Small food and drink packers keep asking us for something to stack cartons at the end of a line, where one person now does it all shift. I want a collaborative palletizing arm on a pedestal, delivered as one station with its own controls. It fills one pallet on each side, and people walk up to it to change pallets. Plan for 300 a year, two shifts a day, indoors in dust and splashes.

It must carry 20 kg and reach 2,100 mm, measured to the tool flange with the arm stretched. Six cartons a minute is enough. The cartons have flat tops, start at 300 x 200 mm, stay level and stand tight against each other, from the first layer up on a 1,200 x 800 pallet that is 144 high. Some customers bring their own gripper, so the tool face has to be ISO 9409-1-63-4-M6. The arm needs IP54. Sites have single-phase 230 V, of which we may take 3.5 kW, and air at 6 bar. Without its pallets the station gets 2.2 x 2.1 m of floor. That floor is concrete, and we may drill it. Our fitters' hoist lifts 260 kg, so that is the limit for the whole thing.

Build cost should stay under 13,000 euros, or we lose to a second-hand industrial robot. We are machine builders with a sheet-metal and machining shop. We can't cut gears, and I won't sign for any single tool above 10,000 euros.

**Design reasoning**

## What 20 kg at full stretch asks for

With the tool level, the worst case at rest is the arm held level. With a 7 kg gripper, 10 kg of wrist, 7 kg of forearm, 14 kg of elbow and the upper arm (all estimates), the shoulder holds 400 + 140 + 190 + 100 + 140 + 50 = about 1,020 Nm. Every kilogram at the wrist costs it nearly 20 Nm.

The second case is a stop in which all brakes close at once. I estimate up to 4,200 Nm about one side's feet, against 1,960 Nm that the station's weight can resist.

## How many axes, and does the shoulder move?

| Option | Verdict |
|---|---|
| Six axes | One more small joint brings 1.84 kg of motor, gear, bearing and brake: 1.84 × 9.81 × 1.89 = 34 Nm. The shoulder would need 1,054 Nm, over its 1,050 rating, before any housing, and the cost rises too. |
| Four axes with levelling rods | Saves a drive, but the rods open and close gaps beside people. |
| Lifting column | Needs another drive and a guide. The pallet's first layer can be reached without it; tall stacks are still open. |
| **Five axes on a fixed column** | Base, shoulder, elbow, wrist pitch and tool turn. The controller keeps the tool level. |

The links are 1,000 and 890 mm, and the tool axis stands 150 mm ahead of the wrist. The shoulder sits 1,754 mm above the floor. For a 100 mm carton in the first layer, the wrist axis must come down to 144 + 100 + 383 = 627 mm. Out there the tool axis still reaches 1,685 mm from the base axis, and the farthest corner of a pallet that lies lengthwise along the frame is at 1,403. Cartons beside the column, gripped with the pad clear of the frame, take the shoulder to about 114° from upright, so its range is ±120°.

## Joints

We can't cut gears, so strain wave sets, frameless motors, crossed roller bearings, brakes and encoders are bought. We make the cans, shafts and housings round them. The circular spline drives the output, which adds one to the ratio. Gear efficiency is taken as 75 %.

| Joint | Holds at rest | Motor × ratio × 0.75 | Rated / peak | Brake at output |
|---|---|---|---|---|
| Base | no weight | 12 × 121 × 0.75 = 1,089 Nm | 1,050 / 1,400 | 8 × 121 = 968 Nm |
| Shoulder | 1,020 Nm | 1,089 Nm | 1,050 / 1,400 | 15 × 121 = 1,815 Nm |
| Elbow | about 400 Nm, tool level | 5 × 121 × 0.75 = 454 Nm | 450 / 800 | 968 Nm |
| Wrist pitch | about 105 Nm, tool tipped out | 1.6 × 101 × 0.75 = 121 Nm | 120 / 200 | 202 Nm |
| Tool | no weight when level | 121 Nm | 120 / 200 | 202 Nm |

At full stretch the shoulder has 1,400 − 1,020 = 380 Nm left to accelerate about 180 kg·m² of arm and load, and the motor's own inertia on top, so it manages less than 2 rad/s². The base gets the softer brake because it holds no weight, and a harder stop would only load the floor. One crossed roller bearing per joint takes tilt and thrust; its catalogue rating has to be confirmed against the brake stop. That stop also loads gears beyond their peak: 1,815 Nm against 1,400 in the shoulder, 968 against 800 in the elbow, and just over, 202 against 200, in the wrist and tool joints. The gears' momentary limits must cover it, or those brakes must be softer.

## Links and housings

The upper arm is a Ø140 × 3 aluminium tube. Its section modulus is 43,300 mm³, so 1,020 Nm gives 24 MPa at the root. Tubes are bonded into turned collars, with four pins behind each bond. The brake stop, and fatigue at the bonds and pin holes, have still to be worked out.

The housings are T-shaped, with barrel walls of 4 to 5 mm. Milled from solid, the base housing would start as a 44 kg block. A high-pressure die would break the tooling limit. Sand casting round a core needs only patterns and core boxes, so the cost aim decides it. The six housing caps are shallow and come in three sizes at 600 a year each, which suits simple gravity dies with 2° of draft.

## Column and frame

The post is a 220 mm square box of 2.5 mm steel, welded from two folded channels. At 4,200 Nm it sees 4.2 × 10⁶ / 156,000 = 27 MPa. The welds matter more than the sheet, so gussets lap the post's corners; the welds' fatigue strength is not calculated yet. Eight M16 take the column down to thick pads on two cross tubes.

The frame is a T, which leaves a pallet's place on each side of the spine. Folded 3 mm channels for the two side rails weigh about 18 kg; 160 × 80 × 5 tube would weigh 55 kg.

To stand free in a brake stop, the frame would need 4,200 / 1,960 = 2.1 times its leverage, far beyond the floor space. It is therefore anchored with two M10 through each foot pad. The tubes above have Ø18 ways for the drill.

## Holding a carton by its top

Cartons stand tight together, so only their tops are free. Air is on site, so an ejector makes the vacuum. A foam pad has 110 cells of Ø27, each behind a Ø0.5 restrictor, so open cells leak little. The smallest carton covers 9 × 6 = 54 cells. At an estimated 0.36 bar they hold 54 × 573 mm² × 0.036 = 1,110 N. I estimate a need of 670 N in a base brake stop, with the loaded tool kept under 2 m/s. That is a margin of 1.66, where porous board asks for 2. In the frame's corner a low carton must lie flush with two edges of the pad, and covers only 8 × 5 = 40 cells. So before the station goes out a stronger ejector must be shown to hold 2 × 670 / (40 × 573) = 0.0585 N/mm², say 0.59 bar, with the other 70 cells open, and will use more air. It may also need a larger box on the column.

## Materials and processes

| Pieces | Material | Process |
|---|---|---|
| Frame beams, post, gussets, deck | S235 | laser cut, folded where needed; all but the deck welded |
| Bearers, ledge, toes | S235 tube | sawn, drilled |
| Cabinet, door, column covers | DC01 | laser cut, most of them folded |
| Housings, elbow piece, wrist link, arm foot | A356, T6 | sand cast, machined |
| Housing caps | A356 | gravity die cast, milled |
| Cans, flanges, collars | 6061-T6 | turned |
| Riser, mounting plate, vacuum chamber | 6061-T6 | milled |
| Motor shafts | 42CrMo4 | turned |
| Bands; gaskets | NBR | moulded; cut |

## Leads, hose and stopping

Two power leads and a bus cable run from board to board through the hollow centre of every joint but the last. They are tied at both ends of the tube, so they twist between ties and not at their plugs. The Ø26 vacuum hose cannot pass the wrist's Ø13 bore. It runs outside, with its slack in a loop beside the column.

A safety relay lets the drives stop, then drops two contactors in series and the brakes' supply. The vacuum valve is open without power, so the carton stays held while there is air. If the air fails, it drops: an air tank with a check valve, not in the model yet, must be sized to hold it until the arm has set it down.

A 24 V battery box comes with each station, to open a brake without mains. With the main switch off and the joint's cap removed, the brake's lead is moved from the drive board to the box, and the brake stays open only while the box's button is held. The arm must be propped or slung before a brake that carries weight is opened.

## Building and servicing it

Frame, column and cabinet are welded and coated first. Each joint's motor is built as a cartridge and slid into its housing; gear and output bearing follow from the front, encoder and drive board from behind. Links are bonded in a jig that keeps their joints parallel. The arm goes on link by link, with its leads threaded as it grows, and the caps close last. In service, three screws open a cap and reach the drive board. The foam comes off together with its plate.

## Check against the brief

| Target | Verdict |
|---|---|
| Reach 2,100 mm | Met: 2,112 mm from the base axis to the flange, wrist tipped out. With the tool level, its axis reaches 2,055 mm. |
| 20 kg | Missed at 2,100 mm. To be tested at 2,055: with the tool level, the shoulder has only 3 % in hand at rest, on estimated masses. With the tool tipped out to the full 2,112 mm, 20 kg would need about 1,080 Nm, over the 1,050 rating, so the controller keeps a loaded tool level there. Is 20 kg out to 2,055 mm enough for you? |
| Six cartons a minute, two shifts a day | To be tested: the shoulder accelerates slowly at full stretch, the scanners stop the arm while a pallet is changed, and the life of gears and bearings is not worked out. |
| First layer, whole pallet | The reach is met, the rest is to be tested. The deck stands 146 mm above the pallet's top, so beside the frame lower cartons must be gripped off-centre, or the pad's overhang hits it. The elbow's 150° keeps the wrist 500 mm from the shoulder axis, so tall stacks beside the column are to be tested. |
| Cartons from 300 x 200, level and tight | Missed as drawn for 20 kg in the smallest carton, which needs the stronger ejector. The rest is to be tested: the 420 × 350 pad overhangs small cartons, so layers must rise evenly. |
| ISO tool face | Met: four M6 on a Ø63 circle, a Ø40 pilot and a Ø6 pin hole. |
| IP54 | To be tested. Lipped bands close the 1 mm joint gaps. |
| 3.5 kW | To be tested: the supplies give 3,240 W, so they must be 93 % efficient. The axes share that power. |
| Air at 6 bar | To be tested: the stronger ejector must reach its 0.59 bar of vacuum on what the air set passes at 6 bar. |
| 2.2 x 2.1 m | Met: about 1.97 × 1.90 m with the cabinet door shut. |
| 260 kg | Missed: I estimate 299 kg. The arm, about 95 kg, must be lifted separately. Do two lifts suit you, the heavier one 299 − 95 = 204 kg, or must 39 kg come off? |
| People nearby | Missed as drawn: at 2 m/s, arm and load carry about 180 × (2 / 2.06)² / 2 = 85 J, far too much to hit anyone with. Before the station goes out, it needs safety scanners, not yet costed, that stop the arm through the safety relay before people come within reach, and contact forces need measuring. The scanners' number, places and distances have to be worked out, since stacked pallets block their view. Without power, swinging the base against its brake takes at least 968 / 2.06 = 470 N at full reach. The battery box opens that brake or any other, but only after the three screws of a cap. |
| 13,000 euros, tools under 10,000, 300 a year | Not costed: bought parts, shop hours and every pattern, die and mould must be priced before release. |

The station has no free-standing mode. It must be anchored before the arm is first switched on. The model still has the weaker ejector, and it lacks the safety scanners, the air tank with its check valve and the battery box.

design.py (build123d, millimetres) builds the pieces and their assembly, and ends with product, the parts list, where each made piece names the folder of its shop programs. Part 1 of 4:

FILE: design.py
"""Collaborative palletizing station: a five-axis arm, 20 kg at 2,100 mm, on a column, with its floor frame and cabinet."""

import math
from contextlib import contextmanager
from dataclasses import dataclass, replace

from build123d import *


UPPER_ARM, FOREARM, WRIST_LEAD = 1000, 890, 150
SWING, LEAN, DROOP = -12.5, 11, 34.5  # arm from +x, upper arm from upright, forearm below level
JOINT_GAP = 1  # between a housing and the link that turns against it
FIT, WIDE_FIT, GLUE_GAP = 0.05, 0.15, 0.1  # come off the shaft
PILOT_FIT = 0.03  # of the pilots that centre motor, gear and output bearing on each other
TUBE_GAP, TUBE_END_GAP = 0.3, 1  # for the glue round a link tube as it is drawn, and before its far end, which takes up the saw's error
BEARING_PLAY = 0.03  # round an outer ring: the front one is bonded, the rear one slides under its spring
BAND_STRETCH = 0.008  # more than a moulding strays; the rebate keeps the band in place
LIP_ROOT, LIP_TIP, LIP_FLARE, LIP_PRESS = 1.2, 1, 0.8, 0.4  # a band on an axis has a greased lip, which runs on the housing's face and closes the gap

# Floor frame
FRAME_LOW, BEAM_H, BEAM_W, BEAM_WALL, DECK_T = 128.5, 160, 50, 3, 1.5
FRAME_MID, FRAME_TOP = FRAME_LOW + BEAM_H / 2, FRAME_LOW + BEAM_H
DECK_TOP = FRAME_TOP + DECK_T
FRAME_HALF, FRAME_REAR, FRAME_FRONT = 428, -895, 678
OUTRIGGER_W, OUTRIGGER_HALF, END_PLATE_T = 250, 842, 3
OUTRIGGER_LIP = 35  # the beams are folded channels, open inward or downward
LEDGE_W, TOE_W, TOE_H, TOE_WALL, GUSSET_T, RIB_Y = 130, 100, 50, 2.5, 6, 290
REAR_FOOT = (-982, 360)
FRONT_FOOT = (FRAME_FRONT + OUTRIGGER_W / 2, 900)
FOOT_PAD_D, FOOT_STEM, FOOT_H, FOOT_SOLE_T = 100, 20, 238, 4
# Standing free, the station bears 1,960 Nm about a side's feet. The loaded arm at full reach takes 1,030 at rest, but up to 4,200 when all brakes close
# at once, however slow it runs. So it is anchored before the arm is first switched on, by two M10 of the site's through each pad; each takes 0.8 kN at most.
ANCHOR_R, ANCHOR_HOLE, ANCHOR_WAY = 39, 11, 18  # over each anchor the tube has a way for the drill and the driver
FOOT_HOLE, FOOT_COLLAR, FOOT_THREAD = 25, (34, 10), 30  # the sleeve through both walls of the tube
SENSOR_X, SENSOR_Y, SENSOR_THREAD = 516, 567, 18
SENSOR_DIP = 40  # the beam meets the top of an empty pallet, 144 high, 77 from its edge
CLIP_SCREWS = [(726, s * 608) for s in (-1, 1)]  # in the outrigger's top
CLIP_T, CLIP_EYE, SENSOR_LEAD = 1.5, 12, 4  # each holds a clip for the loop of a sensor's lead
DECK_SCREWS = [(-750 + 270 * k, s * (FRAME_HALF - BEAM_W / 2)) for k in range(6) for s in (-1, 1)]
BEARER_X, BEARER_SECTION, PAD_W, PAD_T, PAD_L = 140, (60, 120, 3), 40, 20, 380  # under the column
PAD_MITRE = 60  # a pad runs out in a ramp at each end, which eases its load into the bearer's wall
COLUMN_BOLTS = [(x, y) for x in (-BEARER_X, BEARER_X) for y in (-90, -30, 30, 90)]
FRAME_WAY_D = 24  # cable way through the beams

# Column
COLUMN_L, COLUMN_W, COLUMN_TOP, COVER_T, COVER_LIP, PANEL_T, TOP_T = 576, 352, 1440, 1, 30, 1, 2
COLUMN_NOSE, COLUMN_BEVEL = 12, 24  # the front stands before the panels, between two bevels of this width
COLUMN_FRONT = COLUMN_L / 2 + COLUMN_NOSE
POST, POST_WALL, SOLE_W, SOLE_T, HEAD_T = 220, 2.5, 260, 10, 20
POST_GUSSET_T, POST_GUSSET_H, POST_GUSSET_TOE, POST_GUSSET_LAP, POST_GUSSET_OUT = 3, 120, 8, 25, 46
PANEL_SCREWS = [(x, z) for x in (-272, 272) for z in (368, 875, 1382)]
MOUNT, RISER_H, MOUNT_T, MOUNT_BOLT = 244, 36, 28, 92
MOUNT_DOWELS = [(102, -60), (-102, 60)]
FOOT_Z = COLUMN_TOP + RISER_H + MOUNT_T
FOOT_SQUARE, FOOT_FLANGE, FOOT_BOSS_W, FOOT_BOSS_H, FOOT_TOP, DRAFT = 230, 36, 116, 76, 135, 1.2
BASE_Z = FOOT_Z + FOOT_TOP + JOINT_GAP

# Cabinet
CAB_FRONT, CAB_BACK, CAB_HALF, CAB_LIP = -900, -495, 360, 36
CAB_T, DOOR_T, DESK_T = 1.2, 1.5, 1.5
FASCIA_X, FASCIA_LOW, FASCIA_TOP, DESK_SLOPE = -925, 1118, 1205, 20
CAB_TOP = FASCIA_TOP + (CAB_BACK - FASCIA_X) * math.tan(math.radians(DESK_SLOPE))
DOOR_X, DOOR_DEPTH, DOOR_HALF, DOOR_LOW, DOOR_TOP, DOOR_SWING = -922, 18, 358, 303, 1108, 120
HINGE_AXIS, HINGE_Z, HINGE_H = (-924, -362), (385, 1026), 40
LOCK_Y, LOCK_Z = 306, (448, 963)
VENT_X, VENT_Z, VENT, VENT_HOLE = -732, 535, 178, 156
CONTROL_PITCH, CONTROL_HOLE = 112, 22.3
PENDANT_AT = (-985, 10, 670)  # the middle of its face's lower edge
CAB_SCREWS = [(x, y) for x in (-810, -540) for y in (-310, 310)]
BACKPLATE_W, BACKPLATE_H, BACKPLATE_T, BACKPLATE_Z, BACKPLATE_GAP = 620, 360, 2.5, 885, 12
CONDUIT_D, MAINS_D = 40, 26
CONDUIT_X, CONDUIT_BEND = (-350, -325), 135  # where the arm's conduit hangs, above and below
CONDUIT_AT, MAINS_AT = (-150, 660), (-200, 430)  # in the back wall
GLANDS = ((CONDUIT_AT, 50, CONDUIT_D), (MAINS_AT, 32, MAINS_D))  # place, thread, conduit
FLOOR_WAY, EARTH_WAY, EARTH_HOLE = (-600, 0), (-600, -235), 10
WALL_EARTHS = [(-290 + 30 * k, 560) for k in range(4)]  # a stud and a lug for each wire: to door, rail and frame, and from the mains
DOOR_EARTH, FRAME_EARTHS, DECK_EARTH = (-290, 720), [(-235, z) for z in (230, 262)], (-822, -100)

# Air parts
AIR_SET_Y, AIR_SET_Z, VALVE_AT, EJECTOR_AT = 15, 830, (540, -60), (151, 87)
VACUUM_BOX, BOX_LID, BOX_SEAM, BOX_ASIDE = (176, 90, 100), 43, 1, 20  # a lid over a tray; the ejector stands to one side in them
GAUGE_DOWN, EXHAUST_AT, EXHAUST_D = 22, (0, -22), 24  # in the lid
EJECTOR_H, PORT_Z = VACUUM_BOX[2] - 2 * COVER_T, 34
AIR_WAY, DECK_WAY = (-60, 435), (220, -100)  # into the column's front, and down through the deck
HOSE_D, HOSE_BEND = 26, 90
HOSE_LOOP = (290, 1100)  # the slack for base and shoulder hangs between column and pallet, this far out and down to this height

# Gripper
STEM_D, STEM_L, STEM_FLANGE_D, STEM_FLANGE_T = 42, 170, 80, 10
TOOL_FACE, TOOL_PCD, TOOL_PILOT = 47, 63, 40  # ISO 9409-1-63-4-M6
GRIP_L, GRIP_W, CHAMBER_H, CHAMBER_WALL, CHAMBER_ROOF = 420, 350, 46, 6, 4
GASKET_T, GASKET_GAP, CELL_PLATE_T, FOAM_T = 1, 0.8, 3, 20  # gaskets are squeezed by a fifth
# A centred carton of 300 x 200 covers 54 cells; with the others open they hold 1,100 N at 0.36 bar. With a friction of 0.5, 20 kg need 560 N in the
# full swing and 670 N in the base's brake stop. While it carries a load, the controller keeps the tool under 2 m/s.
CELL_D, CELL_PITCH, CELL_COUNT, RESTRICTOR_D = 27, 33, (11, 10), 0.5
PLATE_SCREW_IN, PLATE_BOSS_R, FOAM_WAY = 10, 8, 8  # the foam has a way for the driver over each screw, so that it comes off with its plate
HOSE_TAIL_AT, GRIP_SWITCH_AT = (130, -120), (130, 120)
CHAMBER_PILLARS = [(x * CELL_PITCH, y * CELL_PITCH) for x in (-3.5, 0, 3.5) for y in (-2, 0, 2)]  # they bear the cell plate and set the gasket's squeeze
PILLAR_SCREWS = [(x, y) for x, y in CHAMBER_PILLARS if x]

# Caps
SEAM_SLANT, CAP_SLOPE, CAP_DRAFT, CAP_SCREWS = 10, 6, 2, (60, 180, 300)


@dataclass(frozen=True)
class Board:
    """A round drive board on its heat plate."""

    name: str
    d: float
    hole: float
    pillar: tuple  # radius, thread, across the flats, length
    encoder_r: float  # of the encoder's screws
    plug_r: tuple  # of the power plugs, and of the others
    columns: int  # pairs of contacts to a pole
    dowel: tuple  # diameter and length of the two that centre the heat plate
    leads: tuple  # diameters of the two power leads and of the bus cable that pass through the joint
    bracket: tuple  # of a tie bracket: from its tab to its screws, and from screw to screw

    pilot = property(lambda s: s.hole + 10)  # the heat plate's bore, which centres the encoder's head


BIG_BOARD = Board("Drive board", 150, 42, (58, 6, 10, 35), 35, (50, 60), 2, dowel=(6, 50), leads=(6, 5), bracket=(20, 20))
SMALL_BOARD = Board("Wrist board", 92, 24, (35, 3, 5.5, 25), 22, (31, 35), 1, dowel=(4, 35), leads=(3.5, 4), bracket=(13, 14))
BOARD_T, HEAT_PLATE_T, HEAT_PAD_T, ENCODER_T = 1.6, 5, 1, 2
PILLARS, PLATE_DOWELS, BOARD_SCREWS = (50, 130, 240, 300), (35, 270), (62, 118, 202, 338)
TIE_T, TIE_TAB, TIE_EAR, TIE_EDGE, TIE_BAND, TIE_Z, BRIDGE_H = 1.5, 11, (2, 3), 4, (3.6, 1), 6, 15  # what the leads are tied to, and the tie
PLUGS = {"branch power": 0, "motor": 90, "tube power": 180, "tube bus": 219, "brake": 253, "encoder": 283, "branch bus": 321}  # degrees
PLUG_PITCH, PLUG_H, PLUG_PEG = 5.7, 26, (3.18, 5.17)  # Molex Mega-Fit, mated; its pegs lie outward of its middle, and beyond its last pins
POLES = {"branch power": 2, "motor": 3, "tube power": 2}


@dataclass(frozen=True)
class Drive:
    """One size of joint. Z runs from the housing's output face toward its cap, X along its branch. What follows the cap's sizes is."""

    size: int  # of the strain wave gear
    neck: float
    barrel: float
    offset: float  # of the barrel from the axis, away from the branch
    wall: float
    cap_h: float
    grooves: tuple  # count, pitch, width, depth, the first one's place
    cap_screw: tuple  # thread, length
    socket: tuple  # outside, under the band, bore, ledge's bore, depth
    ring_screw: tuple  # thread, length, count, place
    dowel: tuple  # diameter, length, radius
    gear: tuple  # outside, parting of the races, circular spline, flexspline
    gear_z: tuple  # spline's face, bearing's face, brim's face, can's face, housing's shoulder
    bolts: tuple  # thread, count, outer circle, inner circle, outer length, inner length
    shoulder: float
    can: float
    can_way: float  # in the housing
    face_seals: tuple  # bores of the O-rings on the circular spline and on the flexspline's brim, and their cord
    stator: tuple  # outside, bore, iron, each winding head
    shaft: tuple  # bore, nose, hubs, bearings, abutments, rotor, collar
    key: tuple  # DIN 6885: width, length, depth in the shaft
    circlip: tuple  # DIN 471: groove, thickness, the shaft's length beyond the groove
    bearing: tuple  # number, outside, width
    bearing_clip: tuple  # DIN 471, before the front bearing: groove, thickness, width
    seals: tuple  # width in the can, outside and width in the output flange
    rear: tuple  # rear flange's thickness, its screws' thread and length
    brake: tuple  # outside, length, how far the hub stands out, screws' circle and thread
    tube: tuple  # outside, bore
    cable_r: float  # where the leads pass the board's rim
    tie_r: float  # of the tab that they are tied to below it
    wires: tuple  # the motor's own: how many to a phase, their diameter, and the hole that they leave by
    board: Board
    ratio: int
    motor: str
    brake_nm: float
    rating: tuple  # rated, peak, degrees a second
    grams: tuple  # outer race, inner race, circular spline, flexspline, wave generator, stator, rotor, brake

    iron_z = property(lambda s: s.gear_z[4] + 4 + s.stator[3])
    rear_z = property(lambda s: s.iron_z + s.stator[2] + s.stator[3] + 3)
    rear_seat = property(lambda s: s.stator[0] + 2 * REAR_STEP)
    rear_screw_z = property(lambda s: s.brake_z - s.rear[1] - 2)
    brake_z = property(lambda s: s.rear_z + s.rear[0])
    hub_end = property(lambda s: s.brake_z + s.brake[1] + s.brake[2])
    plate_z = property(lambda s: s.brake_z + s.board.pillar[3])
    head_z = property(lambda s: s.plate_z - ENCODER_T)
    board_z = property(lambda s: s.plate_z + HEAT_PLATE_T + HEAT_PAD_T)
    front_bearing_z = property(lambda s: s.gear_z[4] - s.bearing[2])
    rear_bearing_z = property(lambda s: s.brake_z - 4 - s.bearing[2])
    nose_z = property(lambda s: s.front_bearing_z - CIRCLIP_ROOM - s.seals[0])
    floor_z = property(lambda s: -s.socket[4])
    bore_play = property(lambda s: WIDE_FIT if s.size > 25 else FIT)
    pilot = property(lambda s: s.gear[0] - 3)  # the bore of the outer race's skirt
    track = property(lambda s: s.shaft[2] + 4)  # where the motor's seal runs
    key_z = property(lambda s: (s.gear_z[1] + 2, s.brake_z + s.brake[1] / 2))
    groove_z = property(lambda s: (s.gear_z[0] + 1 + s.circlip[2], s.gear_z[0] + 1.1 + sum(s.circlip[1:])))
    bearing_groove_z = property(lambda s: (s.front_bearing_z - s.bearing_clip[1], s.front_bearing_z + 0.15))


LARGE = Drive(
    size=50, neck=224, barrel=240, offset=7, wall=5, cap_h=59, grooves=(7, 12, 5, 3, 1.5), cap_screw=(5, 25),
    socket=(222, 218, 204, 172, 31), ring_screw=(8, 20, 12, -18), dowel=(8, 16, 94),
    gear=(214, 176, 170, 128), gear_z=(-11, 11, 41, 47, 59), bolts=(8, 12, 195, 152, 65, 50), shoulder=18,
    can=172, can_way=177, face_seals=(134, 179, 2), stator=(160, 100, 50, 11), shaft=(38, 45, 48, 55, 59, 62, 68), key=(4, 14, 2.5), circlip=(45.5, 1.75, 4), bearing=("6811", 72, 9), seals=(8, 62, 8),
    bearing_clip=(49, 2, 5.2), rear=(12, 4, 16), brake=(104, 24, 1, 94, 4), tube=(34, 30), cable_r=95, tie_r=88, wires=(4, 2.9, 15), board=BIG_BOARD,
    ratio=120, motor="48 V 60 A, 12 Nm at 2500 rpm", brake_nm=15, rating=(1050, 1400, 120), grams=(2300, 1900, 1350, 900, 750, 3700, 1100, 950))
MEDIUM = Drive(
    size=40, neck=196, barrel=208, offset=5, wall=5, cap_h=48, grooves=(7, 11, 5, 3, 2), cap_screw=(5, 25),
    socket=(196, 192, 178, 152, 25), ring_screw=(6, 16, 12, -14), dowel=(6, 14, 82),
    gear=(170, 140, 135, 102), gear_z=(-8, 9, 33, 38, 48), bolts=(6, 12, 157, 121, 50, 40), shoulder=14,
    can=140, can_way=143, face_seals=(107, 143, 2), stator=(128, 80, 36, 10), shaft=(31, 35, 38, 45, 48, 50, 56), key=(3, 12, 1.8), circlip=(36, 1.75, 3.5), bearing=("6809", 58, 7), seals=(7, 50, 7),
    bearing_clip=(39.5, 1.75, 4.5), rear=(10, 4, 12), brake=(104, 24, 1, 94, 4), tube=(28, 24), cable_r=88, tie_r=78, wires=(4, 2, 11), board=BIG_BOARD,
    ratio=120, motor="48 V 25 A, 5 Nm at 2500 rpm", brake_nm=8, rating=(450, 800, 120), grams=(1150, 950, 680, 470, 380, 1750, 520, 850))
SMALL = Drive(
    size=25, neck=119, barrel=130, offset=5, wall=4, cap_h=33, grooves=(5, 9, 4, 2, 9), cap_screw=(4, 16),
    socket=(118, 115, 105, 83, 19), ring_screw=(4, 12, 8, -10), dowel=(4, 10, 48.5),
    gear=(110, 90, 85, 64), gear_z=(-4, 6, 23, 26, 34), bolts=(4, 8, 100, 77, 35, 30), shoulder=10,
    can=86, can_way=89, face_seals=(68, 92, 1), stator=(76, 46, 24, 7), shaft=(18, 22, 24, 30, 32, 34, 38), key=(3, 12, 1.8), circlip=(22.9, 1.2, 2), bearing=("6806", 42, 7), seals=(7, 32, 5),
    bearing_clip=(26.6, 1.5, 3.2), rear=(9, 3, 10), brake=(61, 16, 1, 53, 3), tube=(16, 13), cable_r=53, tie_r=48, wires=(1, 2.4, 7), board=SMALL_BOARD,
    ratio=100, motor="48 V 13 A, 1.6 Nm at 4000 rpm", brake_nm=2, rating=(120, 200, 234), grams=(360, 300, 160, 120, 100, 450, 130, 220))
BASE_BRAKE_NM = 8  # the base holds no weight, and a harder stop would turn the station on the floor
PILOT_L, REAR_STEP = 2.5, 2  # the rear flange lies on that step in the can
CIRCLIP_ROOM = 3  # between the motor's seal and its front bearing, for the circlip that takes the wave generator's thrust
SEAL_GROOVE = (1.5, 0.75)  # of a face O-ring: its width and depth, in cords
TUBE_COLLAR = (3, 2)  # how far the cable tube's collar stands out, and its thickness


@dataclass(frozen=True)
class Collar:
    """The flanged end of a link tube."""

    tube: float
    tube_wall: float
    sleeve: float
    flange: float
    length: float
    pcd: float
    screw: tuple  # thread, length, count
    dowel: tuple  # diameter and length


UPPER_COLLAR = Collar(tube=140, tube_wall=3, sleeve=150, flange=184, length=74, pcd=168, screw=(6, 20, 12), dowel=(6, 14))
FORE_COLLAR = Collar(tube=108, tube_wall=2.5, sleeve=116, flange=140, length=60, pcd=128, screw=(5, 16, 12), dowel=(4, 10))
COLLAR_SEAT, COLLAR_PILOT, COLLAR_GRIP, WRIST_COLLAR_L = 12, 5, 7, 52
TUBE_PIN, TUBE_PIN_IN, TUBE_PIN_HOLE = (6, 10), 25, 6.5  # four flush pins back up each bonded end of a tube; the glue fills its holes round them
SUPPORT_T, SUPPORT_HOLE, SUPPORT_SQUEEZE, SUPPORTS = 20, 15, 1, (0.3, 0.7)  # foam discs carry the leads through a link tube, at these shares of its length


@dataclass(frozen=True)
class Casing:
    """A T-shaped casting: a barrel with a cap, and a branch that ends in a socket or takes a collar."""

    drive: Drive
    step: float  # where the neck widens to the barrel
    seam: float  # the middle of the slanted rim
    branch_z: float
    branch_d: float
    branch_l: float
    end: object
    blend: float
    driven: bool = True
    outlet: bool = False


BASE = Casing(LARGE, step=30, seam=214, branch_z=114, branch_d=222, branch_l=164, end=LARGE, blend=6)
SHOULDER = Casing(LARGE, step=30, seam=214, branch_z=130, branch_d=190, branch_l=165, end=UPPER_COLLAR, blend=8)
ELBOW = Casing(MEDIUM, step=12, seam=182, branch_z=96, branch_d=186, branch_l=114, end=UPPER_COLLAR, blend=10)
ELBOW_PIECE = Casing(MEDIUM, step=27, seam=176, branch_z=100, branch_d=144, branch_l=124, end=FORE_COLLAR, blend=16, driven=False)
WRIST = Casing(SMALL, step=5, seam=139, branch_z=70, branch_d=118, branch_l=82, end=SMALL, blend=3)
TOOL = Casing(SMALL, step=29, seam=165, branch_z=96, branch_d=118, branch_l=82, end=SMALL, blend=3, outlet=True)
LINK_D, LINK_BRANCH, LINK_TAIL, TAIL_CAP_H = 122, 80, 118, 20
TAIL_ROOF = 8
LINK_NOSE = WRIST_LEAD - TOOL.branch_l
OUTLET_ANGLE, OUTLET_Z = 225, 110  # the socket for the gripper's lead

# ISO metric coarse threads: pitch, tap drill, clearance hole, cap head, hexagon key
METRIC = {3: (0.5, 2.5, 3.4, 5.5, 2.5), 4: (0.7, 3.3, 4.5, 7, 3), 5: (0.8, 4.2, 5.5, 8.5, 4), 6: (1, 5, 6.6, 10, 5), 8: (1.25, 6.8, 9, 13, 6),
          12: (1.75, 10.2, 13.5, 18, 10), 16: (2, 14, 17.5, 24, 14), 20: (2.5, 17.5, 22, 30, 17)}
CLINCH = {4: (5.4, 7.9, 2), 5: (6.4, 8.7, 2), 6: (8.7, 11, 4)}  # hole, body, height
SUNK = 0.4  # a countersunk head lies this far under the face
X, Y, Z = Vector(1, 0, 0), Vector(0, 1, 0), Vector(0, 0, 1)
UP = (Align.CENTER, Align.CENTER, Align.MIN)


# Sketches, frames and holes


def tan(degrees):
    return math.tan(math.radians(degrees))


def polar(r, degrees, z=0.0):
    return Vector(r * math.cos(math.radians(degrees)), r * math.sin(math.radians(degrees)), z)


def spaced(count, first=0.0):
    return [first + 360 * k / count for k in range(count)]


def frame(origin, z, x=None):
    return Plane(origin, x_dir=x, z_dir=z).location


def point(at, *p):
    return (at * Pos(Vector(*p))).position


def heading(at, *v):
    return point(at, *v) - at.position


def chamfered(points):
    """Corners (r, z); a third number is that corner's chamfer."""
    out = []
    for k, p in enumerate(points):
        if len(p) == 2:
            out.append(p)
            continue
        for q in (points[k - 1], points[(k + 1) % len(points)]):
            step = (Vector(*q[:2]) - Vector(*p[:2])).normalized() * p[2]
            out.append((p[0] + step.X, p[1] + step.Y))
    return out


def outline(points, plane=Plane.XY):
    """A face through corners (x, y); a third number is that corner's radius."""
    face = Face(Wire.make_polygon([p[:2] for p in points]))
    for radius in {p[2] for p in points if len(p) > 2}:
        corners = [Vector(*p[:2]) for p in points if p[2:] == (radius,)]
        face = face.fillet_2d(radius, [v for v in face.vertices() if any((Vector(v) - c).length < 1e-6 for c in corners)])
    return plane * (face if face.normal_at().Z > 0 else -face)


def half_section(points):
    return outline(chamfered(points), Plane.XZ)


def ring_section(bore, outside, z0, z1):
    return half_section([(bore / 2, z0), (outside / 2, z0), (outside / 2, z1), (bore / 2, z1)])


def disc(d, origin=(0, 0, 0), z=Z):
    return Face(Wire.make_circle(d / 2, Plane(origin, z_dir=z)))


def oblong(length, width, radius=0, origin=(0, 0, 0)):
    corners = [(x * length / 2, y * width / 2) + ((radius,) if radius else ()) for x, y in ((-1, -1), (1, -1), (1, 1), (-1, 1))]
    return outline(corners, Plane(origin))


def block(x0, x1, y0, y1, z0, z1, mode=Mode.ADD):
    with Locations(((x0 + x1) / 2, (y0 + y1) / 2, (z0 + z1) / 2)):
        Box(abs(x1 - x0), abs(y1 - y0), abs(z1 - z0), mode=mode)


def folded(points, t, plane):
    """The section of a folded sheet that lies to the left of the line, with an inside radius of one thickness."""
    line = [Vector(*p) for p in points]
    runs = [(b - a).normalized() for a, b in zip(line, line[1:])]
    near, far = [], []
    for k, p in enumerate(line):
        a, b = runs[max(k - 1, 0)], runs[min(k, len(runs) - 1)]
        q = p + Z.cross(a + b) * (t / (1 + a.dot(b)))
        radii = ((), ()) if k in (0, len(runs)) else ((2 * t,), (t,)) if a.cross(b).Z > 0 else ((t,), (2 * t,))
        near.append((p.X, p.Y, *radii[0]))
        far.append((q.X, q.Y, *radii[1]))
    return outline(near + far[::-1], plane)


@dataclass(frozen=True)
class Bore:
    """A drilled hole, d across to depth. A blind one ends in the drill's point."""

    at: Vector
    way: Vector
    d: float
    depth: float
    blind: bool = False
    tap: float = 0
    thread: float = 0
    fine: float = 0  # the pitch of a fine thread
    sink: float = 0
    counter: tuple = ()
    reamed: bool = False

    def moved(self, place):
        return replace(self, at=point(place, self.at), way=heading(place, self.way))

    def solid(self):
        r, steps = self.d / 2, []
        if self.sink:
            steps = [(self.sink / 2, 0), (r, self.sink / 2 - r)]
        elif self.counter or self.tap:
            wide, deep = self.counter or (self.tap, self.thread)
            steps = [(wide / 2, 0), (wide / 2, deep)] + [(r, deep)] * (deep < self.depth)
        steps = steps or [(r, 0)]
        steps += [(r, self.depth)] * (steps[-1][1] < self.depth)
        section = half_section([(0, 0), *steps, (0, self.depth + self.blind * r / tan(59))])
        return frame(self.at, self.way) * Solid.revolve(section, 360, Axis.Z)


def tapped(at, way, m, thread, blind=True, fine=0):
    pitch, core = (fine, m - fine) if fine else METRIC[m][:2]
    return Bore(Vector(at), way, core, thread + 3 * pitch * blind, blind, tap=m, thread=thread, fine=fine)


def clearance(at, way, m, depth, sunk=False, counter=0):
    hole, head = METRIC[m][2:4]
    return Bore(Vector(at), way, hole, depth, sink=(2.24 * m + 2 * SUNK) * sunk, counter=(math.ceil(head + 1), counter) if counter else ())


def plain(at, way, d, depth, **how):
    return Bore(Vector(at), way, d, depth, **how)


def drill(holes):
    add([hole.solid() for hole in holes], mode=Mode.SUBTRACT)


def turned(profile, holes=()):
    with BuildPart() as p:
        revolve(half_section(profile), Axis.Z)
        if holes:
            drill(holes)
    return p.part


def flat_plate(corners, t, holes=(), windows=()):
    with BuildPart() as p:
        extrude(corners if isinstance(corners, Face) else outline(corners), t)
        for window in windows:
            extrude(window, t, mode=Mode.SUBTRACT)
        if holes:
            drill(holes)
    return p.part


@dataclass(frozen=True)
class Tube:
    """A rectangular hollow section along Z, w in X and h in Y."""

    w: float
    h: float
    wall: float
    length: float
    holes: tuple = ()


def make_box_tube(t):
    with BuildPart() as p:
        extrude(oblong(t.w, t.h, 2 * t.wall), t.length)
        extrude(oblong(t.w - 2 * t.wall, t.h - 2 * t.wall, t.wall), t.length, mode=Mode.SUBTRACT)
        if t.holes:
            drill(t.holes)
    return p.part


@dataclass(frozen=True)
class Channel:
    """A folded section along Z, with its web's back on x = 0 and its flanges toward +X."""

    web: float
    flange: float
    t: float
    length: float
    holes: tuple = ()
    lip: float = 0


def make_channel(c):
    half = [(c.flange, c.web / 2 - c.lip)] * bool(c.lip) + [(c.flange, c.web / 2), (0, c.web / 2)]
    with BuildPart() as p:
        extrude(folded(half + [(x, -y) for x, y in half[::-1]], c.t, Plane.XY), c.length)
        if c.holes:
            drill(c.holes)
    return p.part


def make_ring(bore, outside, width):
    with BuildPart() as p:
        revolve(ring_section(bore, outside, 0, width), Axis.Z)
    return p.part


def make_tray(length, width, depth, t, holes=(), windows=()):
    """Sheet with its face on z = 0 and four flanges folded up."""
    with BuildPart() as p:
        for plane, a, b in ((Plane.XZ, length / 2, width / 2), (Plane.YZ, width / 2, length / 2)):
            extrude(folded([(-a, depth), (-a, 0), (a, 0), (a, depth)], t, plane), b - 2 * t, both=True)
        with GridLocations(length, width, 2, 2):
            Box(6 * t, 6 * t, 2 * depth + 1, mode=Mode.SUBTRACT)  # corner reliefs
        for window in windows:
            extrude(window, t, both=True, mode=Mode.SUBTRACT)
        drill(holes)
    return p.part


# Arm: sockets and spigots. Their frame is that of the joint that goes into them.


def ring_angles(d, count=0):
    return spaced(count or d.ring_screw[2])


def dowel_at(d, z):
    return polar(d.dowel[2], 180 / d.ring_screw[2], z)


def socket_section(d):
    """What is cut away for a socket: its bore with a lead-in, and the rebate for the band."""
    outside, rebate, bore, _, _ = d.socket
    face = -JOINT_GAP
    return [half_section([(0, d.floor_z), (bore / 2, d.floor_z), (bore / 2, face - 0.5), (bore / 2 + 0.5, face), (0, face)]),
            ring_section(rebate, outside + 4, d.floor_z, face)]


def socket_holes(d, place, dowel=True, count=0):
    m, _, _, z = d.ring_screw
    holes = [clearance(polar(d.socket[1] / 2, a, z), polar(-1, a), m, (d.socket[1] - d.socket[2]) / 2 + 1, sunk=True) for a in ring_angles(d, count)]
    holes += [plain(dowel_at(d, d.floor_z), -Z, d.dowel[0] + 0.1, d.dowel[1] / 2, blind=True)] * dowel
    return [h.moved(place) for h in holes]


def cut_socket(d, place):
    for section in socket_section(d):
        add(place * Solid.revolve(section, 360, Axis.Z), mode=Mode.SUBTRACT)


def spigot_holes(d, count=0, wall=0):
    m, length, _, z = d.ring_screw
    thread = wall + 0.5 if wall else length + SUNK - (d.socket[1] - d.socket[2]) / 2 + 1.5 * METRIC[m][0]
    return [tapped(polar(d.socket[2] / 2, a, z), polar(-1, a), m, thread, blind=not wall) for a in ring_angles(d, count)]


def dowel_seat(at, dowel):
    """The dowel is pressed in to 1 over half of its length."""
    return plain(at, Z, dowel[0], dowel[1] / 2 + 3, blind=True, reamed=True)


def band_sizes(d):
    """As it is moulded. Stretched on its seat it stands up to 0.9 prouder than it is drawn"""
    return round(d.socket[1] * (1 - BAND_STRETCH), 1), d.socket[0], d.socket[4] - JOINT_GAP - 0.5


def band_profile(d, lip):
    bore, outside, width = band_sizes(d)
    r, tip = bore / 2, d.socket[4] + LIP_PRESS
    return [(r, 0), (outside / 2, 0), (outside / 2, width), *[(r + LIP_ROOT, width), (r + LIP_FLARE + LIP_TIP, tip), (r + LIP_FLARE, tip)] * lip, (r, width)]


# Arm: housings and caps


def seam_plane(d, z=0.0):
    return Plane((-d.offset, 0, z), x_dir=(1, 0, tan(SEAM_SLANT)), z_dir=(-tan(SEAM_SLANT), 0, 1))


def cap_bosses(d):
    """Where the cap's screws meet a seam through z = 0, and the radius of their bosses."""
    boss = d.cap_screw[0] + 2
    spots = [polar(d.barrel / 2 - boss - 2.5, a) for a in CAP_SCREWS]
    return [Vector(s.X - d.offset, s.Y, s.X * tan(SEAM_SLANT)) for s in spots], boss


def rim_opening(d, z=0.0, grow=0.0):
    """The inside of the rim, seen along the axis: the barrel's bore less the screw bosses."""
    spots, boss = cap_bosses(d)
    with BuildSketch(Plane.XY.offset(z)) as s:
        with Locations((-d.offset, 0)):
            Circle(d.barrel / 2 - d.wall - grow)
        for spot, a in zip(spots, CAP_SCREWS):
            with Locations(Pos(spot.X, spot.Y) * Rot(0, 0, a) * Pos(boss, 0)):
                SlotOverall(4 * boss + 2 * grow, 2 * boss + 2 * grow, mode=Mode.SUBTRACT)
        fillet(s.vertices().filter_by(lambda v: abs(math.hypot(v.X + d.offset, v.Y) - (d.barrel / 2 - d.wall - grow)) < 1e-3 and v.Y != 0 and abs(v.Y) > 1), 3)
    return s.sketch


def branch_frame(c):
    """The frame of what the branch carries: a joint, or a collar on its face."""
    return frame((c.branch_l + JOINT_GAP * isinstance(c.end, Drive), 0, c.branch_z), X, Z)


def branch_way(c):
    """The bore at the branch's end, and how far behind the face the wall grows thin."""
    if isinstance(c.end, Drive):
        return c.end.socket[3], c.end.socket[4] + c.end.dowel[1] / 2 + 4
    return c.end.tube - 6, c.end.screw[1] + 2


FRONT_SOCKET = frame((0, 0, -JOINT_GAP), -Z, X)


def casing_skin(c, extra=0.0):
    """The outside, running on past the rim; with extra, past the other two faces too."""
    d = c.drive
    top = c.seam + 90
    branch = disc(c.branch_d, (0, 0, c.branch_z), X)
    with BuildPart() as p:
        extrude(disc(d.barrel, (-d.offset, 0, -60)), top + 60)
        extrude(branch, c.branch_l + 40)
        fillet(p.edges().filter_by(lambda e: e.geom_type not in (GeomType.LINE, GeomType.CIRCLE)), c.blend)
        revolve(half_section([(0, c.step), (d.neck / 2 - 1, c.step), (d.neck / 2 + 199, c.step + 200 * tan(35)), (d.neck / 2 + 199, top), (0, top)]), Axis.Z, mode=Mode.INTERSECT)
        extrude(disc(d.neck, (0, 0, -extra)), c.step + extra + 4)
        extrude(branch, c.branch_l + 40)
        split(bisect_by=Plane.YZ.offset(c.branch_l + extra), keep=Keep.BOTTOM)
    return p.part


def ring_bore(c):
    d = c.drive
    return (d.can_way, d.gear_z[4] + d.shoulder) if c.driven else (d.socket[3], d.socket[4] + d.dowel[1] / 2 + 4)


def casing_room(c, extra=1.0):
    """The room that the core leaves, with its three ways out."""
    d = c.drive
    (bore, floor), (way, solid) = ring_bore(c), branch_way(c)
    boss_z = c.seam - d.barrel / 2 * tan(SEAM_SLANT) - 22
    wide = c.branch_l - solid > d.barrel / 2
    with BuildPart() as p:
        extrude(disc(c.branch_d - 2 * d.wall - 2 if wide else way, (0, 0, c.branch_z), X), c.branch_l - solid)
        extrude(disc(way, (c.branch_l - solid, 0, c.branch_z), X), solid + extra)
        extrude(disc(d.barrel - 3, (-d.offset, 0, 0)), floor, mode=Mode.SUBTRACT)
        extrude(disc(d.barrel - 2 * d.wall, (-d.offset, 0, floor)), boss_z - floor)
        extrude(rim_opening(d, boss_z), c.seam + 70 - boss_z)
        extrude(disc(bore, (0, 0, -extra)), floor + extra)
    return p.part


def gear_angles(d):
    return spaced(d.bolts[1], 180 / d.bolts[1])


def casing_holes(c):
    """Holes by the face they are made from: front, branch, rim and sides."""
    d, end, at = c.drive, c.end, branch_frame(c)
    m = d.cap_screw[0]
    holes = {"front": [], "branch": [], "sides": [], "rim": [tapped(s + Z * (c.seam + 1), -Z, m, 2 * m + 3) for s in cap_bosses(d)[0]]}
    if c.driven:
        holes["front"] = [tapped(polar(d.bolts[2] / 2, a, d.gear_z[4]), Z, d.bolts[0], d.shoulder, blind=False) for a in gear_angles(d)]
    else:
        *holes["sides"], dowel = socket_holes(d, FRONT_SOCKET)
        holes["front"] = [dowel]
    if isinstance(end, Drive):
        holes["sides"] += socket_holes(end, at, dowel=False)
        holes["branch"] = socket_holes(end, at)[-1:]
    else:
        holes["branch"] = [tapped(polar(end.pcd / 2, a), -Z, end.screw[0], end.screw[1] - COLLAR_GRIP + 2).moved(at) for a in spaced(end.screw[2], 15)]
        holes["branch"].append(plain(X * end.pcd / 2, -Z, end.dowel[0] + 0.1, end.dowel[1] / 2, blind=True).moved(at))
    if c.outlet:
        holes["sides"].append(tapped(polar(d.barrel / 2, OUTLET_ANGLE, OUTLET_Z) - X * d.offset, polar(-1, OUTLET_ANGLE), 8, d.wall + 1, blind=False, fine=1))
    return holes


def make_housing(c):
    d = c.drive
    with BuildPart() as p:
        add(casing_skin(c))
        split(bisect_by=seam_plane(d, c.seam), keep=Keep.BOTTOM)
        add(casing_room(c), mode=Mode.SUBTRACT)
        if c.driven:
            r = d.gear[0] / 2
            revolve(half_section([(0, 0), (r + 0.8, 0), (r, 0.8), (r, d.gear_z[4]), (0, d.gear_z[4])]), Axis.Z, mode=Mode.SUBTRACT)
        else:
            cut_socket(d, FRONT_SOCKET)
        if isinstance(c.end, Drive):
            cut_socket(c.end, branch_frame(c))
        else:
            extrude(disc(c.end.tube, (c.branch_l, 0, c.branch_z), -X), COLLAR_PILOT + 1, mode=Mode.SUBTRACT)
        drill([h for side in casing_holes(c).values() for h in side])
    return p.part


def cap_roof(d, down=0.0):
    """All that lies over the cap's face: flat on one half, and falling toward the branch."""
    ridge, top, far = -d.offset - d.barrel / 16, d.cap_h - down, d.barrel
    return outline([(-far, top), (ridge, top), (far, top - (far - ridge) * tan(CAP_SLOPE)), (far, top + 50), (-far, top + 50)], Plane.XZ)


def cap_grooves(d):
    """The middle and the floor of each groove."""
    count, pitch, _, depth, first = d.grooves
    return [(x - d.offset, d.cap_h - (d.barrel / 16 + x) * tan(CAP_SLOPE) - depth) for x in (first + k * pitch for k in range(count))]


def cap_skin(d):
    low = -d.barrel / 2 * tan(SEAM_SLANT) - 10
    r = d.barrel / 2
    with BuildPart() as p:
        with Locations((-d.offset, 0, low)):
            Cone(r + 0.3, r + 0.3 - (d.cap_h + 5 - low) * tan(CAP_DRAFT), d.cap_h + 5 - low, rotation=(0, 0, 180), align=UP)
        extrude(cap_roof(d), d.barrel, both=True, mode=Mode.SUBTRACT)
        chamfer(p.edges().filter_by(lambda e: e.geom_type != GeomType.LINE and e.center().Z > 0), d.wall - 1)
    return p.part


def cap_room(d):
    low = -d.barrel / 2 * tan(SEAM_SLANT) - 10
    spots, boss = cap_bosses(d)
    r, high = d.barrel / 2 - d.wall + 0.8, d.cap_h - low
    with BuildPart() as p:
        with Locations((-d.offset, 0, low)):
            Cone(r, r - high * tan(CAP_DRAFT), high, align=UP)
        with Locations(*[Vector(s.X, s.Y, low) + polar(4, a) for s, a in zip(spots, CAP_SCREWS)]):
            Cone(boss + 4, boss + 4 + high * tan(CAP_DRAFT), high, align=UP, mode=Mode.SUBTRACT)
        extrude(cap_roof(d, d.grooves[3] + 3), d.barrel, both=True, mode=Mode.SUBTRACT)
        fillet(p.edges().filter_by(lambda e: abs((e % 0.5).Z) > 0.9 and e.geom_type != GeomType.LINE), 2)
        fillet(p.edges().filter_by(lambda e: e.center().Z > d.cap_h / 3 and abs((e % 0.5).Z) < 0.3 and e.geom_type != GeomType.LINE), 1.8)
    return p.part


def cap_seats(d):
    """Where the screws' heads bear."""
    m, length = d.cap_screw
    return [s + Z * (length - 2 * m - GASKET_GAP) for s in cap_bosses(d)[0]]


def cap_holes(d):
    return [clearance((s.X, s.Y, d.cap_h), -Z, d.cap_screw[0], d.cap_h - s.Z + d.cap_screw[1] - 6, counter=d.cap_h - s.Z) for s in cap_seats(d)]


def make_cap(d):
    with BuildPart() as p:
        add(cap_skin(d))
        split(bisect_by=seam_plane(d), keep=Keep.TOP)
        add(cap_room(d), mode=Mode.SUBTRACT)
        with Locations(*[(x, 0, z) for x, z in cap_grooves(d)]):
            Box(d.grooves[2], 2 * d.barrel, 10, align=UP, mode=Mode.SUBTRACT)
        drill(cap_holes(d))
    return p.part


def make_cap_gasket(d):
    """Flat, in the seam's plane."""
    with BuildPart() as rim:
        extrude(disc(d.barrel - 0.6, (-d.offset, 0, -50)), 100)
        extrude(rim_opening(d, -50), 100, mode=Mode.SUBTRACT)
        drill([plain((s.X, s.Y, 50), -Z, d.cap_screw[0] + 1, 100) for s in cap_bosses(d)[0]])
        split(bisect_by=seam_plane(d), keep=Keep.BOTTOM)
    face = rim.faces().filter_by(seam_plane(d))[0]
    with BuildPart() as p:
        extrude(seam_plane(d).to_local_coords(face), GASKET_T, dir=Z)
    return p.part


# Arm: the level barrel between the two wrist joints. Z runs toward the tool joint, X toward the pitch joint.

LINK_SOCKET = frame((LINK_BRANCH + JOINT_GAP, 0, 0), X, Z)
LINK_TAIL_SOCKET = frame((0, 0, -LINK_TAIL - JOINT_GAP), -Z, X)
LINK_SPIGOT = frame((0, 0, LINK_NOSE - JOINT_GAP), -Z, -Y)
SPIGOT_L, SPIGOT_BORE, TAIL_SCREWS = 17, 89, 4
LINK_SPIGOT_D = SMALL.socket[2] - 2 * FIT


def link_skin(extra=0.0):
    with BuildPart() as p:
        extrude(disc(LINK_D, (0, 0, -LINK_TAIL - extra)), LINK_TAIL + LINK_NOSE + extra)
        extrude(disc(SMALL.socket[0], z=X), LINK_BRANCH + extra)
    return p.part


def link_room(extra=1.0):
    ledge, wall = SMALL.socket[4] + 9, SMALL.wall + 1
    with BuildPart() as p:
        extrude(disc(LINK_D - 2 * wall, (0, 0, ledge - LINK_TAIL)), LINK_TAIL - ledge + LINK_NOSE - 6)
        extrude(disc(SMALL.socket[0] - 2, (LINK_BRANCH - ledge - 8, 0, 0), X), ledge, mode=Mode.SUBTRACT)
        extrude(disc(SMALL.socket[3], z=X), LINK_BRANCH + extra)
        extrude(disc(SMALL.socket[3], (0, 0, -LINK_TAIL - extra)), ledge + extra)
        extrude(disc(SPIGOT_BORE, (0, 0, LINK_NOSE - 6)), SPIGOT_L + 6 + extra)
    return p.part


def spigot_dowel():
    return dowel_seat(dowel_at(SMALL, -JOINT_GAP - SPIGOT_L), SMALL.dowel)


def link_holes():
    *ring, dowel = socket_holes(SMALL, LINK_SOCKET)
    spigot = [h.moved(LINK_SPIGOT) for h in spigot_holes(SMALL, wall=(SMALL.socket[2] - SPIGOT_BORE) / 2)]
    return {"branch": [dowel], "nose": [spigot_dowel().moved(LINK_SPIGOT)], "sides": ring + socket_holes(SMALL, LINK_TAIL_SOCKET, dowel=False, count=TAIL_SCREWS) + spigot}


def make_wrist_link():
    r = LINK_SPIGOT_D / 2
    with BuildPart() as p:
        add(link_skin())
        revolve(half_section([(0, LINK_NOSE), (r, LINK_NOSE), (r, LINK_NOSE + SPIGOT_L, 0.5), (0, LINK_NOSE + SPIGOT_L)]), Axis.Z)
        add(link_room(), mode=Mode.SUBTRACT)
        cut_socket(SMALL, LINK_TAIL_SOCKET)
        cut_socket(SMALL, LINK_SOCKET)
        drill([h for side in link_holes().values() for h in side])
    return p.part


def small_spigot():
    """The spigot that goes into a small socket, from its bore round to its shoulder."""
    r, end = (SMALL.socket[2] - FIT) / 2, -JOINT_GAP - SPIGOT_L
    return [(SPIGOT_BORE / 2, end, 0.5), (r, end, 0.5), (r, -JOINT_GAP)]


def small_spigot_holes(count=0):
    return spigot_holes(SMALL, count, wall=(SMALL.socket[2] - SPIGOT_BORE) / 2)


def tail_cap_profile():
    r = SMALL.socket[0] / 2
    return [*small_spigot(), (r, -JOINT_GAP, 0.5), (r, TAIL_CAP_H, 5), (0, TAIL_CAP_H), (0, TAIL_CAP_H - TAIL_ROOF), (SPIGOT_BORE / 2, TAIL_CAP_H - TAIL_ROOF)]


def make_tail_cap():
    """Like the other caps, it is flat on one half and falls toward the branch."""
    with BuildPart() as p:
        revolve(half_section(tail_cap_profile()), Axis.Z)
        split(bisect_by=Plane((0, 0, TAIL_CAP_H), z_dir=(tan(CAP_SLOPE), 0, 1)), keep=Keep.BOTTOM)
        drill(small_spigot_holes(TAIL_SCREWS))
    return p.part


# Arm: tubes and their collars


def collar_profile(c):
    pilot, bore, seat = (c.tube - FIT) / 2, c.tube / 2 - 5, (c.tube + TUBE_GAP) / 2
    return [(bore, -COLLAR_PILOT, 0.5), (pilot, -COLLAR_PILOT, 0.5), (pilot, 0), (c.flange / 2, 0, 0.5), (c.flange / 2, COLLAR_SEAT - 2), (c.sleeve / 2, COLLAR_SEAT + 12),
            (c.sleeve / 2, c.length, 1.5), (seat, c.length, 0.8), (seat, COLLAR_SEAT), (bore, COLLAR_SEAT, 0.5)]


def collar_holes(c):
    top = COLLAR_SEAT + 12
    return [clearance(polar(c.pcd / 2, a, top), -Z, c.screw[0], top, counter=top - COLLAR_GRIP) for a in spaced(c.screw[2], 15)]


def collar_dowel(c):
    return dowel_seat(X * c.pcd / 2, c.dowel)


def collar_pins(c, seat=COLLAR_SEAT):
    return [plain(polar(c.sleeve / 2, a, seat + TUBE_PIN_IN), polar(-1, a), TUBE_PIN[0], (c.sleeve - c.tube) / 2 + 0.5, reamed=True) for a in spaced(4)]


def make_collar(c):
    return turned(collar_profile(c), collar_holes(c) + [collar_dowel(c)] + collar_pins(c))


def wrist_collar_profile():
    r, seat = FORE_COLLAR.sleeve / 2, (FORE_COLLAR.tube + TUBE_GAP) / 2
    return [*small_spigot(), (r, -JOINT_GAP, 0.5), (r, WRIST_COLLAR_L, 1.5), (seat, WRIST_COLLAR_L, 0.8), (seat, COLLAR_PILOT), (SPIGOT_BORE / 2, COLLAR_PILOT, 0.5)]


def wrist_collar_holes():
    return small_spigot_holes() + [spigot_dowel()] + collar_pins(FORE_COLLAR, COLLAR_PILOT)


def make_wrist_collar():
    return turned(wrist_collar_profile(), wrist_collar_holes())


UPPER_TUBE_L = UPPER_ARM - SHOULDER.branch_l - ELBOW.branch_l - 2 * COLLAR_SEAT - TUBE_END_GAP
FORE_TUBE_L = FOREARM - ELBOW_PIECE.branch_l - COLLAR_SEAT - WRIST.branch_l - JOINT_GAP - COLLAR_PILOT - TUBE_END_GAP


def link_tube_holes(c, length):
    """Both rings are drilled from the end that butts on its collar."""
    return [plain(polar(c.tube / 2, a, z), polar(-1, a), TUBE_PIN_HOLE, c.tube_wall + 0.5) for z in (TUBE_PIN_IN, length + TUBE_END_GAP - TUBE_PIN_IN) for a in spaced(4)]


def make_link_tube(c, length):
    with BuildPart() as p:
        revolve(ring_section(c.tube - 2 * c.tube_wall, c.tube, 0, length), Axis.Z)
        drill(link_tube_holes(c, length))
    return p.part


def make_lead_support(c):
    return flat_plate(disc(c.tube - 2 * c.tube_wall + 2 * SUPPORT_SQUEEZE), SUPPORT_T, windows=[disc(SUPPORT_HOLE)])


# Arm: foot, riser and mounting plate

FOOT_SOCKET = Pos(0, 0, FOOT_TOP + JOINT_GAP)
CORNER_BOLTS = [(x, y) for x in (-MOUNT_BOLT, MOUNT_BOLT) for y in (-MOUNT_BOLT, MOUNT_BOLT)]
CONNECTOR_SCREWS = [(x, y) for x in (-41.5, 41.5) for y in (-16, 16)]  # size 10B rectangular connector
CONNECTOR_WAY, CONNECTOR_Z = (60, 35, 4.5), 42  # its cut-out


def foot_face(degrees):
    """On a flat of the foot, with Y upward."""
    return Rot(0, 0, degrees) * frame((FOOT_SQUARE / 2 - CONNECTOR_Z * tan(DRAFT), 0, CONNECTOR_Z), (1, 0, tan(DRAFT)), Y)


def foot_skin():
    r = LARGE.socket[0] / 2
    with BuildPart() as p:
        extrude(oblong(FOOT_SQUARE, FOOT_SQUARE, 16), FOOT_FLANGE, taper=DRAFT)
        Cone(r + FOOT_TOP * tan(DRAFT), r, FOOT_TOP, rotation=(0, 0, 45), align=UP)
        for x, y, length, width in ((-1, 0, FOOT_SQUARE / 2, FOOT_BOSS_W), (0, -1, FOOT_BOSS_W, FOOT_SQUARE / 2)):
            extrude(oblong(length, width, 6, (x * FOOT_SQUARE / 4, y * FOOT_SQUARE / 4, 0)), FOOT_BOSS_H, taper=DRAFT)
    return p.part


def foot_room(extra=1.0):
    ledge, wide, under = LARGE.socket[3] / 2, LARGE.socket[2] / 2 + 1, FOOT_TOP - LARGE.socket[4] - 12
    with BuildPart() as p:
        revolve(half_section([(0, -extra), (ledge + 8, -extra), (ledge + 8, 10), (wide, 20), (wide, under - 16), (ledge, under), (ledge, FOOT_TOP + extra), (0, FOOT_TOP + extra)]), Axis.Z)
    return p.part


def foot_holes():
    *ring, dowel = socket_holes(LARGE, FOOT_SOCKET)
    flat = [tapped((x, y, 0), -Z, 4, 9) for x, y in CONNECTOR_SCREWS]
    return {"top": [dowel] + [clearance((x, y, FOOT_FLANGE), -Z, 16, FOOT_FLANGE, counter=2) for x, y in CORNER_BOLTS],
            "under": [plain((x, y, 0), Z, 10.1, 14, blind=True) for x, y in MOUNT_DOWELS],
            "sides": ring + [h.moved(foot_face(180)) for h in flat]}


def make_arm_foot():
    with BuildPart() as p:
        add(foot_skin())
        add(foot_room(), mode=Mode.SUBTRACT)
        cut_socket(LARGE, FOOT_SOCKET)
        extrude(Plane.YZ * oblong(*CONNECTOR_WAY, (0, CONNECTOR_Z, 0)), -FOOT_SQUARE / 2, mode=Mode.SUBTRACT)
        drill([h for side in foot_holes().values() for h in side])
    return p.part


MOUNT_BORE, RISER_BORE = 188, 210
MOUNT_ROOF, FOOT_SEAL, FOOT_GROOVE = 4, (200, 3), (4, 2.3)  # the plate and an O-ring close the foot from below


def mount_holes(t, dowel):
    return [clearance((x, y, t), -Z, 16, t) for x, y in CORNER_BOLTS] + [plain((x, y, t), -Z, dowel, t, reamed=dowel == 10) for x, y in MOUNT_DOWELS]


def make_riser():
    return flat_plate(oblong(MOUNT, MOUNT, 5), RISER_H, mount_holes(RISER_H, 10.1), [disc(RISER_BORE)])


def make_mounting_plate():
    middle, (wide, deep) = sum(FOOT_SEAL), FOOT_GROOVE
    with BuildPart() as p:
        extrude(oblong(MOUNT, MOUNT, 5), MOUNT_T)
        extrude(disc(MOUNT_BORE), MOUNT_T - MOUNT_ROOF, mode=Mode.SUBTRACT)
        revolve(ring_section(middle - wide, middle + wide, MOUNT_T - deep, MOUNT_T), Axis.Z, mode=Mode.SUBTRACT)
        drill(mount_holes(MOUNT_T, 10))
    return p.part


NAMEPLATE = (100, 52, 1)


def make_nameplate():
    return flat_plate(oblong(*NAMEPLATE[:2], 3), NAMEPLATE[2])

# Joint: the pieces that the maker turns


def o_ring_z(d):
    return (d.gear_z[3] + PILOT_L + d.gear_z[4]) / 2


def seal_groove(d, brim, face, way):
    """For the O-ring on the circular spline or on the brim, which lies inside the ring of screws; way is up or down into the metal."""
    cord = d.face_seals[2]
    middle, wide, deep = d.face_seals[brim] + cord, SEAL_GROOVE[0] * cord, SEAL_GROOVE[1] * cord
    return ring_section(middle - wide, middle + wide, face, face + way * deep)


def grooved(profile, groove, holes):
    with BuildPart() as p:
        revolve(half_section(profile), Axis.Z)
        revolve(groove, Axis.Z, mode=Mode.SUBTRACT)
        drill(holes)
    return p.part


def can_profile(d):
    _, _, _, face, shoulder = d.gear_z
    rim, body, seat, stator, g = (d.gear[0] - d.bore_play) / 2, d.can / 2, (d.bearing[1] + BEARING_PLAY) / 2, (d.stator[0] + GLUE_GAP) / 2, o_ring_z(d)
    groove = [(rim, g - 1.4), (d.gear[0] / 2 - 1.6, g - 1.4), (d.gear[0] / 2 - 1.6, g + 1.4), (rim, g + 1.4)]
    pilot = (d.pilot - PILOT_FIT) / 2
    spigot = [(pilot, face, 0.3), (pilot, face + PILOT_L), (rim, face + PILOT_L, 0.3)]
    return [(seat, d.nose_z, 0.5), (seat + 5, d.nose_z, 0.5), (seat + 5, face), *spigot, *groove, (rim, shoulder, 0.5), (body, shoulder), (body, d.brake_z, 0.5),
            (d.rear_seat / 2, d.brake_z, 0.5), (d.rear_seat / 2, d.rear_z), (stator, d.rear_z), (stator, d.iron_z), (stator - 1.5, d.iron_z), (stator - 1.5, shoulder),
            (seat, shoulder, 0.5), (seat, d.front_bearing_z), (seat - 1.5, d.front_bearing_z), (seat - 1.5, d.front_bearing_z - CIRCLIP_ROOM), (seat, d.front_bearing_z - CIRCLIP_ROOM)]


REAR_SCREWS = spaced(4, 22.5)


def lead_ways(d):
    """The hole for the motor's wires and their sleeve in the rear flange: where, and how wide."""
    return polar((d.brake[0] + d.stator[0]) / 4, PLUGS["motor"], d.brake_z), d.wires[2]


def can_holes(d):
    m, _, pcd = d.bolts[:3]
    return [clearance(polar(pcd / 2, a, d.gear_z[3]), Z, m, d.gear_z[4] - d.gear_z[3]) for a in gear_angles(d)] + [
        clearance(polar(d.can / 2, a, d.rear_screw_z), polar(-1, a), d.rear[1], (d.can - d.rear_seat) / 2 + 0.5, sunk=True) for a in REAR_SCREWS]


def make_motor_can(d):
    return grooved(can_profile(d), seal_groove(d, True, d.gear_z[3], 1), can_holes(d))


def rear_flange_profile(d):
    rim, seat, floor = (d.rear_seat - FIT) / 2, (d.bearing[1] + BEARING_PLAY) / 2, d.brake_z - 3
    return [(seat, d.rear_bearing_z, 0.5), (seat + 3, d.rear_bearing_z, 0.5), (seat + 3, d.rear_z), (rim, d.rear_z, 0.5), (rim, d.brake_z, 0.5), (seat - 2.5, d.brake_z, 0.5), (seat - 2.5, floor), (seat, floor)]


def brake_spots(d, z):
    return [polar(d.brake[3] / 2, a, z) for a in spaced(3, 30)]


def pillar_spots(board, z):
    return [polar(board.pillar[0], a, z) for a in PILLARS]


def plate_dowels(board, z):
    return [polar(board.pillar[0], a, z) for a in PLATE_DOWELS]


def rear_flange_holes(d):
    b, (t, m, length), (at, wide) = d.board, d.rear, lead_ways(d)
    tie = [point(branch_tie(d), s) for s in bracket_screws(b)]
    axial = [tapped(s, -Z, size, t, blind=False) for spots, size in ((brake_spots(d, d.brake_z), d.brake[4]), (pillar_spots(b, d.brake_z), b.pillar[1]), (tie, 3)) for s in spots]
    axial += [plain(s, -Z, b.dowel[0], t, reamed=True) for s in plate_dowels(b, d.brake_z)] + [plain(at, -Z, wide, t)]
    return axial + [tapped(polar(d.rear_seat / 2, a, d.rear_screw_z), polar(-1, a), m, length - (d.can - d.rear_seat) / 2 + 1.5) for a in REAR_SCREWS]


def make_rear_flange(d):
    return turned(rear_flange_profile(d), rear_flange_holes(d))


def shaft_profile(d):
    """It steps down toward each end, so that no tight ring passes over a seal's track."""
    bore, nose, hub, journal, abutment, rotor, collar = (v / 2 for v in d.shaft)
    nose, hub, rotor, journal, track = nose - 0.01, hub - 0.01, rotor - FIT / 2, journal + 0.005, d.track / 2
    front, rear, spline = d.gear_z[0] - d.seals[2] - 1, d.head_z - READING_GAP, d.gear_z[0] + 1
    hub_z, magnet, behind = d.gear_z[1] + 10, d.iron_z - 1, d.iron_z + d.stator[2] + 1
    (z0, z1), floor = d.groove_z, d.circlip[0] / 2
    (z2, z3), root = d.bearing_groove_z, d.bearing_clip[0] / 2
    return [(bore, front), (nose, front, 0.5), (nose, spline), (hub, spline, 0.3), (hub, z0), (floor, z0), (floor, z1), (hub, z1), (hub, hub_z), (track, hub_z, 0.8),
            (track, z2), (root, z2), (root, z3), (journal, z3, 0.5), (journal, d.gear_z[4]), (abutment, d.gear_z[4]), (abutment, magnet - 4),
            (collar, magnet - 4, 0.5), (collar, magnet, 0.5), (rotor, magnet), (rotor, behind, 0.5), (abutment, behind), (abutment, d.rear_bearing_z), (journal, d.rear_bearing_z),
            (journal, d.brake_z, 0.5), (hub, d.brake_z), (hub, d.hub_end, 0.3), (nose, d.hub_end), (nose, rear, 0.5), (bore, rear)]


def key_seats(d):
    """On the floors of the keyways for the wave generator and the brake."""
    return [frame((d.shaft[2] / 2 - d.key[2], 0, z), X, Z) for z in d.key_z]


def make_motor_shaft(d):
    width, length, depth = d.key
    with BuildPart() as p:
        revolve(half_section(shaft_profile(d)), Axis.Z)
        with BuildSketch(*key_seats(d)):
            SlotOverall(length, width)
        extrude(amount=depth, mode=Mode.SUBTRACT)
    return p.part


def output_flange_profile(d):
    rim, pilot, seal, tube = (d.socket[2] - d.bore_play) / 2, d.gear[2] / 2, d.seals[1] / 2, d.tube[0] / 2
    face, pocket, recess, seat = d.gear_z[0], d.gear_z[0] - d.seals[2], tube + TUBE_COLLAR[0] + GLUE_GAP, d.floor_z + TUBE_COLLAR[1]
    return [(recess, d.floor_z, 0.3), (rim, d.floor_z, 0.8), (rim, -JOINT_GAP, 0.5), (pilot, -JOINT_GAP, 0.5), (pilot, face), (seal, face, 0.5), (seal, pocket), (seal - 2, pocket), (seal - 2, pocket - 2),
            (tube, pocket - 2, 0.5), (tube, seat, 0.5), (recess, seat)]


def output_seat(d):
    """Where the heads of the output screws bear."""
    return d.floor_z + d.bolts[0] + 0.5


def output_flange_holes(d):
    m, _, _, pcd = d.bolts[:4]
    return [clearance(polar(pcd / 2, a, d.floor_z), Z, m, d.gear_z[0] - d.floor_z, counter=output_seat(d) - d.floor_z) for a in gear_angles(d)] + [
        dowel_seat(dowel_at(d, d.floor_z), d.dowel)] + [tapped(point(output_tie(d), s), Z, 3, 5.5) for s in bracket_screws(d.board)] + spigot_holes(d)


def make_output_flange(d):
    return grooved(output_flange_profile(d), seal_groove(d, False, d.gear_z[0], -1), output_flange_holes(d))


READING_GAP = 1  # between the encoder's head and each ring
RING_HUB_L, RING_LIP = 12, 2  # the output ring's hub stands out through the board, where a key reaches its screw; its lip lies on the cable tube's end


def cable_tube_length(d):
    return d.plate_z + READING_GAP + RING_HUB_L - d.floor_z


def cable_tube_profile(d):
    """One turned diameter lies in the output flange, in the encoder's head and in its ring; the collar and the faced end set the ring's gap."""
    r, bore, length, (out, t) = (d.tube[0] - PILOT_FIT) / 2, d.tube[1] / 2, cable_tube_length(d), TUBE_COLLAR
    collar = d.tube[0] / 2 + out
    return [(bore, 0, 1), (collar, 0, 0.3), (collar, t, 0.3), (r, t), (r, length, 0.3), (bore, length)]


def make_cable_tube(d):
    return turned(cable_tube_profile(d))


def make_edge_bush(outside, bore):
    return turned([(bore / 2 - 1, -RING_LIP), ((bore - GLUE_GAP) / 2, -RING_LIP, 0.3), ((bore - GLUE_GAP) / 2, 0), (outside / 2 - 0.1, 0), (outside / 2 - 0.1, 1), (bore / 2 - 1, 1, 0.7)])


def make_band(d, lip):
    return turned(band_profile(d, lip))


def board_screws(b, z):
    return [polar(b.d / 2 - 5, a, z) for a in BOARD_SCREWS]


def encoder_screws(b, z):
    return [polar(b.encoder_r, a, z) for a in spaced(3, 90)]


def plug_spot(b, plug):
    return polar(b.plug_r["power" not in plug], PLUGS[plug])


def make_board(b):
    pegs = [plug_spot(b, plug) + polar(PLUG_PEG[0], PLUGS[plug]) + polar((poles * b.columns - 1) * PLUG_PITCH / 2 + PLUG_PEG[1], PLUGS[plug] + side) for plug, poles in POLES.items() for side in (-90, 90)]
    return flat_plate(disc(b.d), BOARD_T, [plain(s, Z, 3.2, BOARD_T) for s in board_screws(b, 0)] + [plain(s, Z, 3, BOARD_T) for s in pegs], [disc(b.hole)])
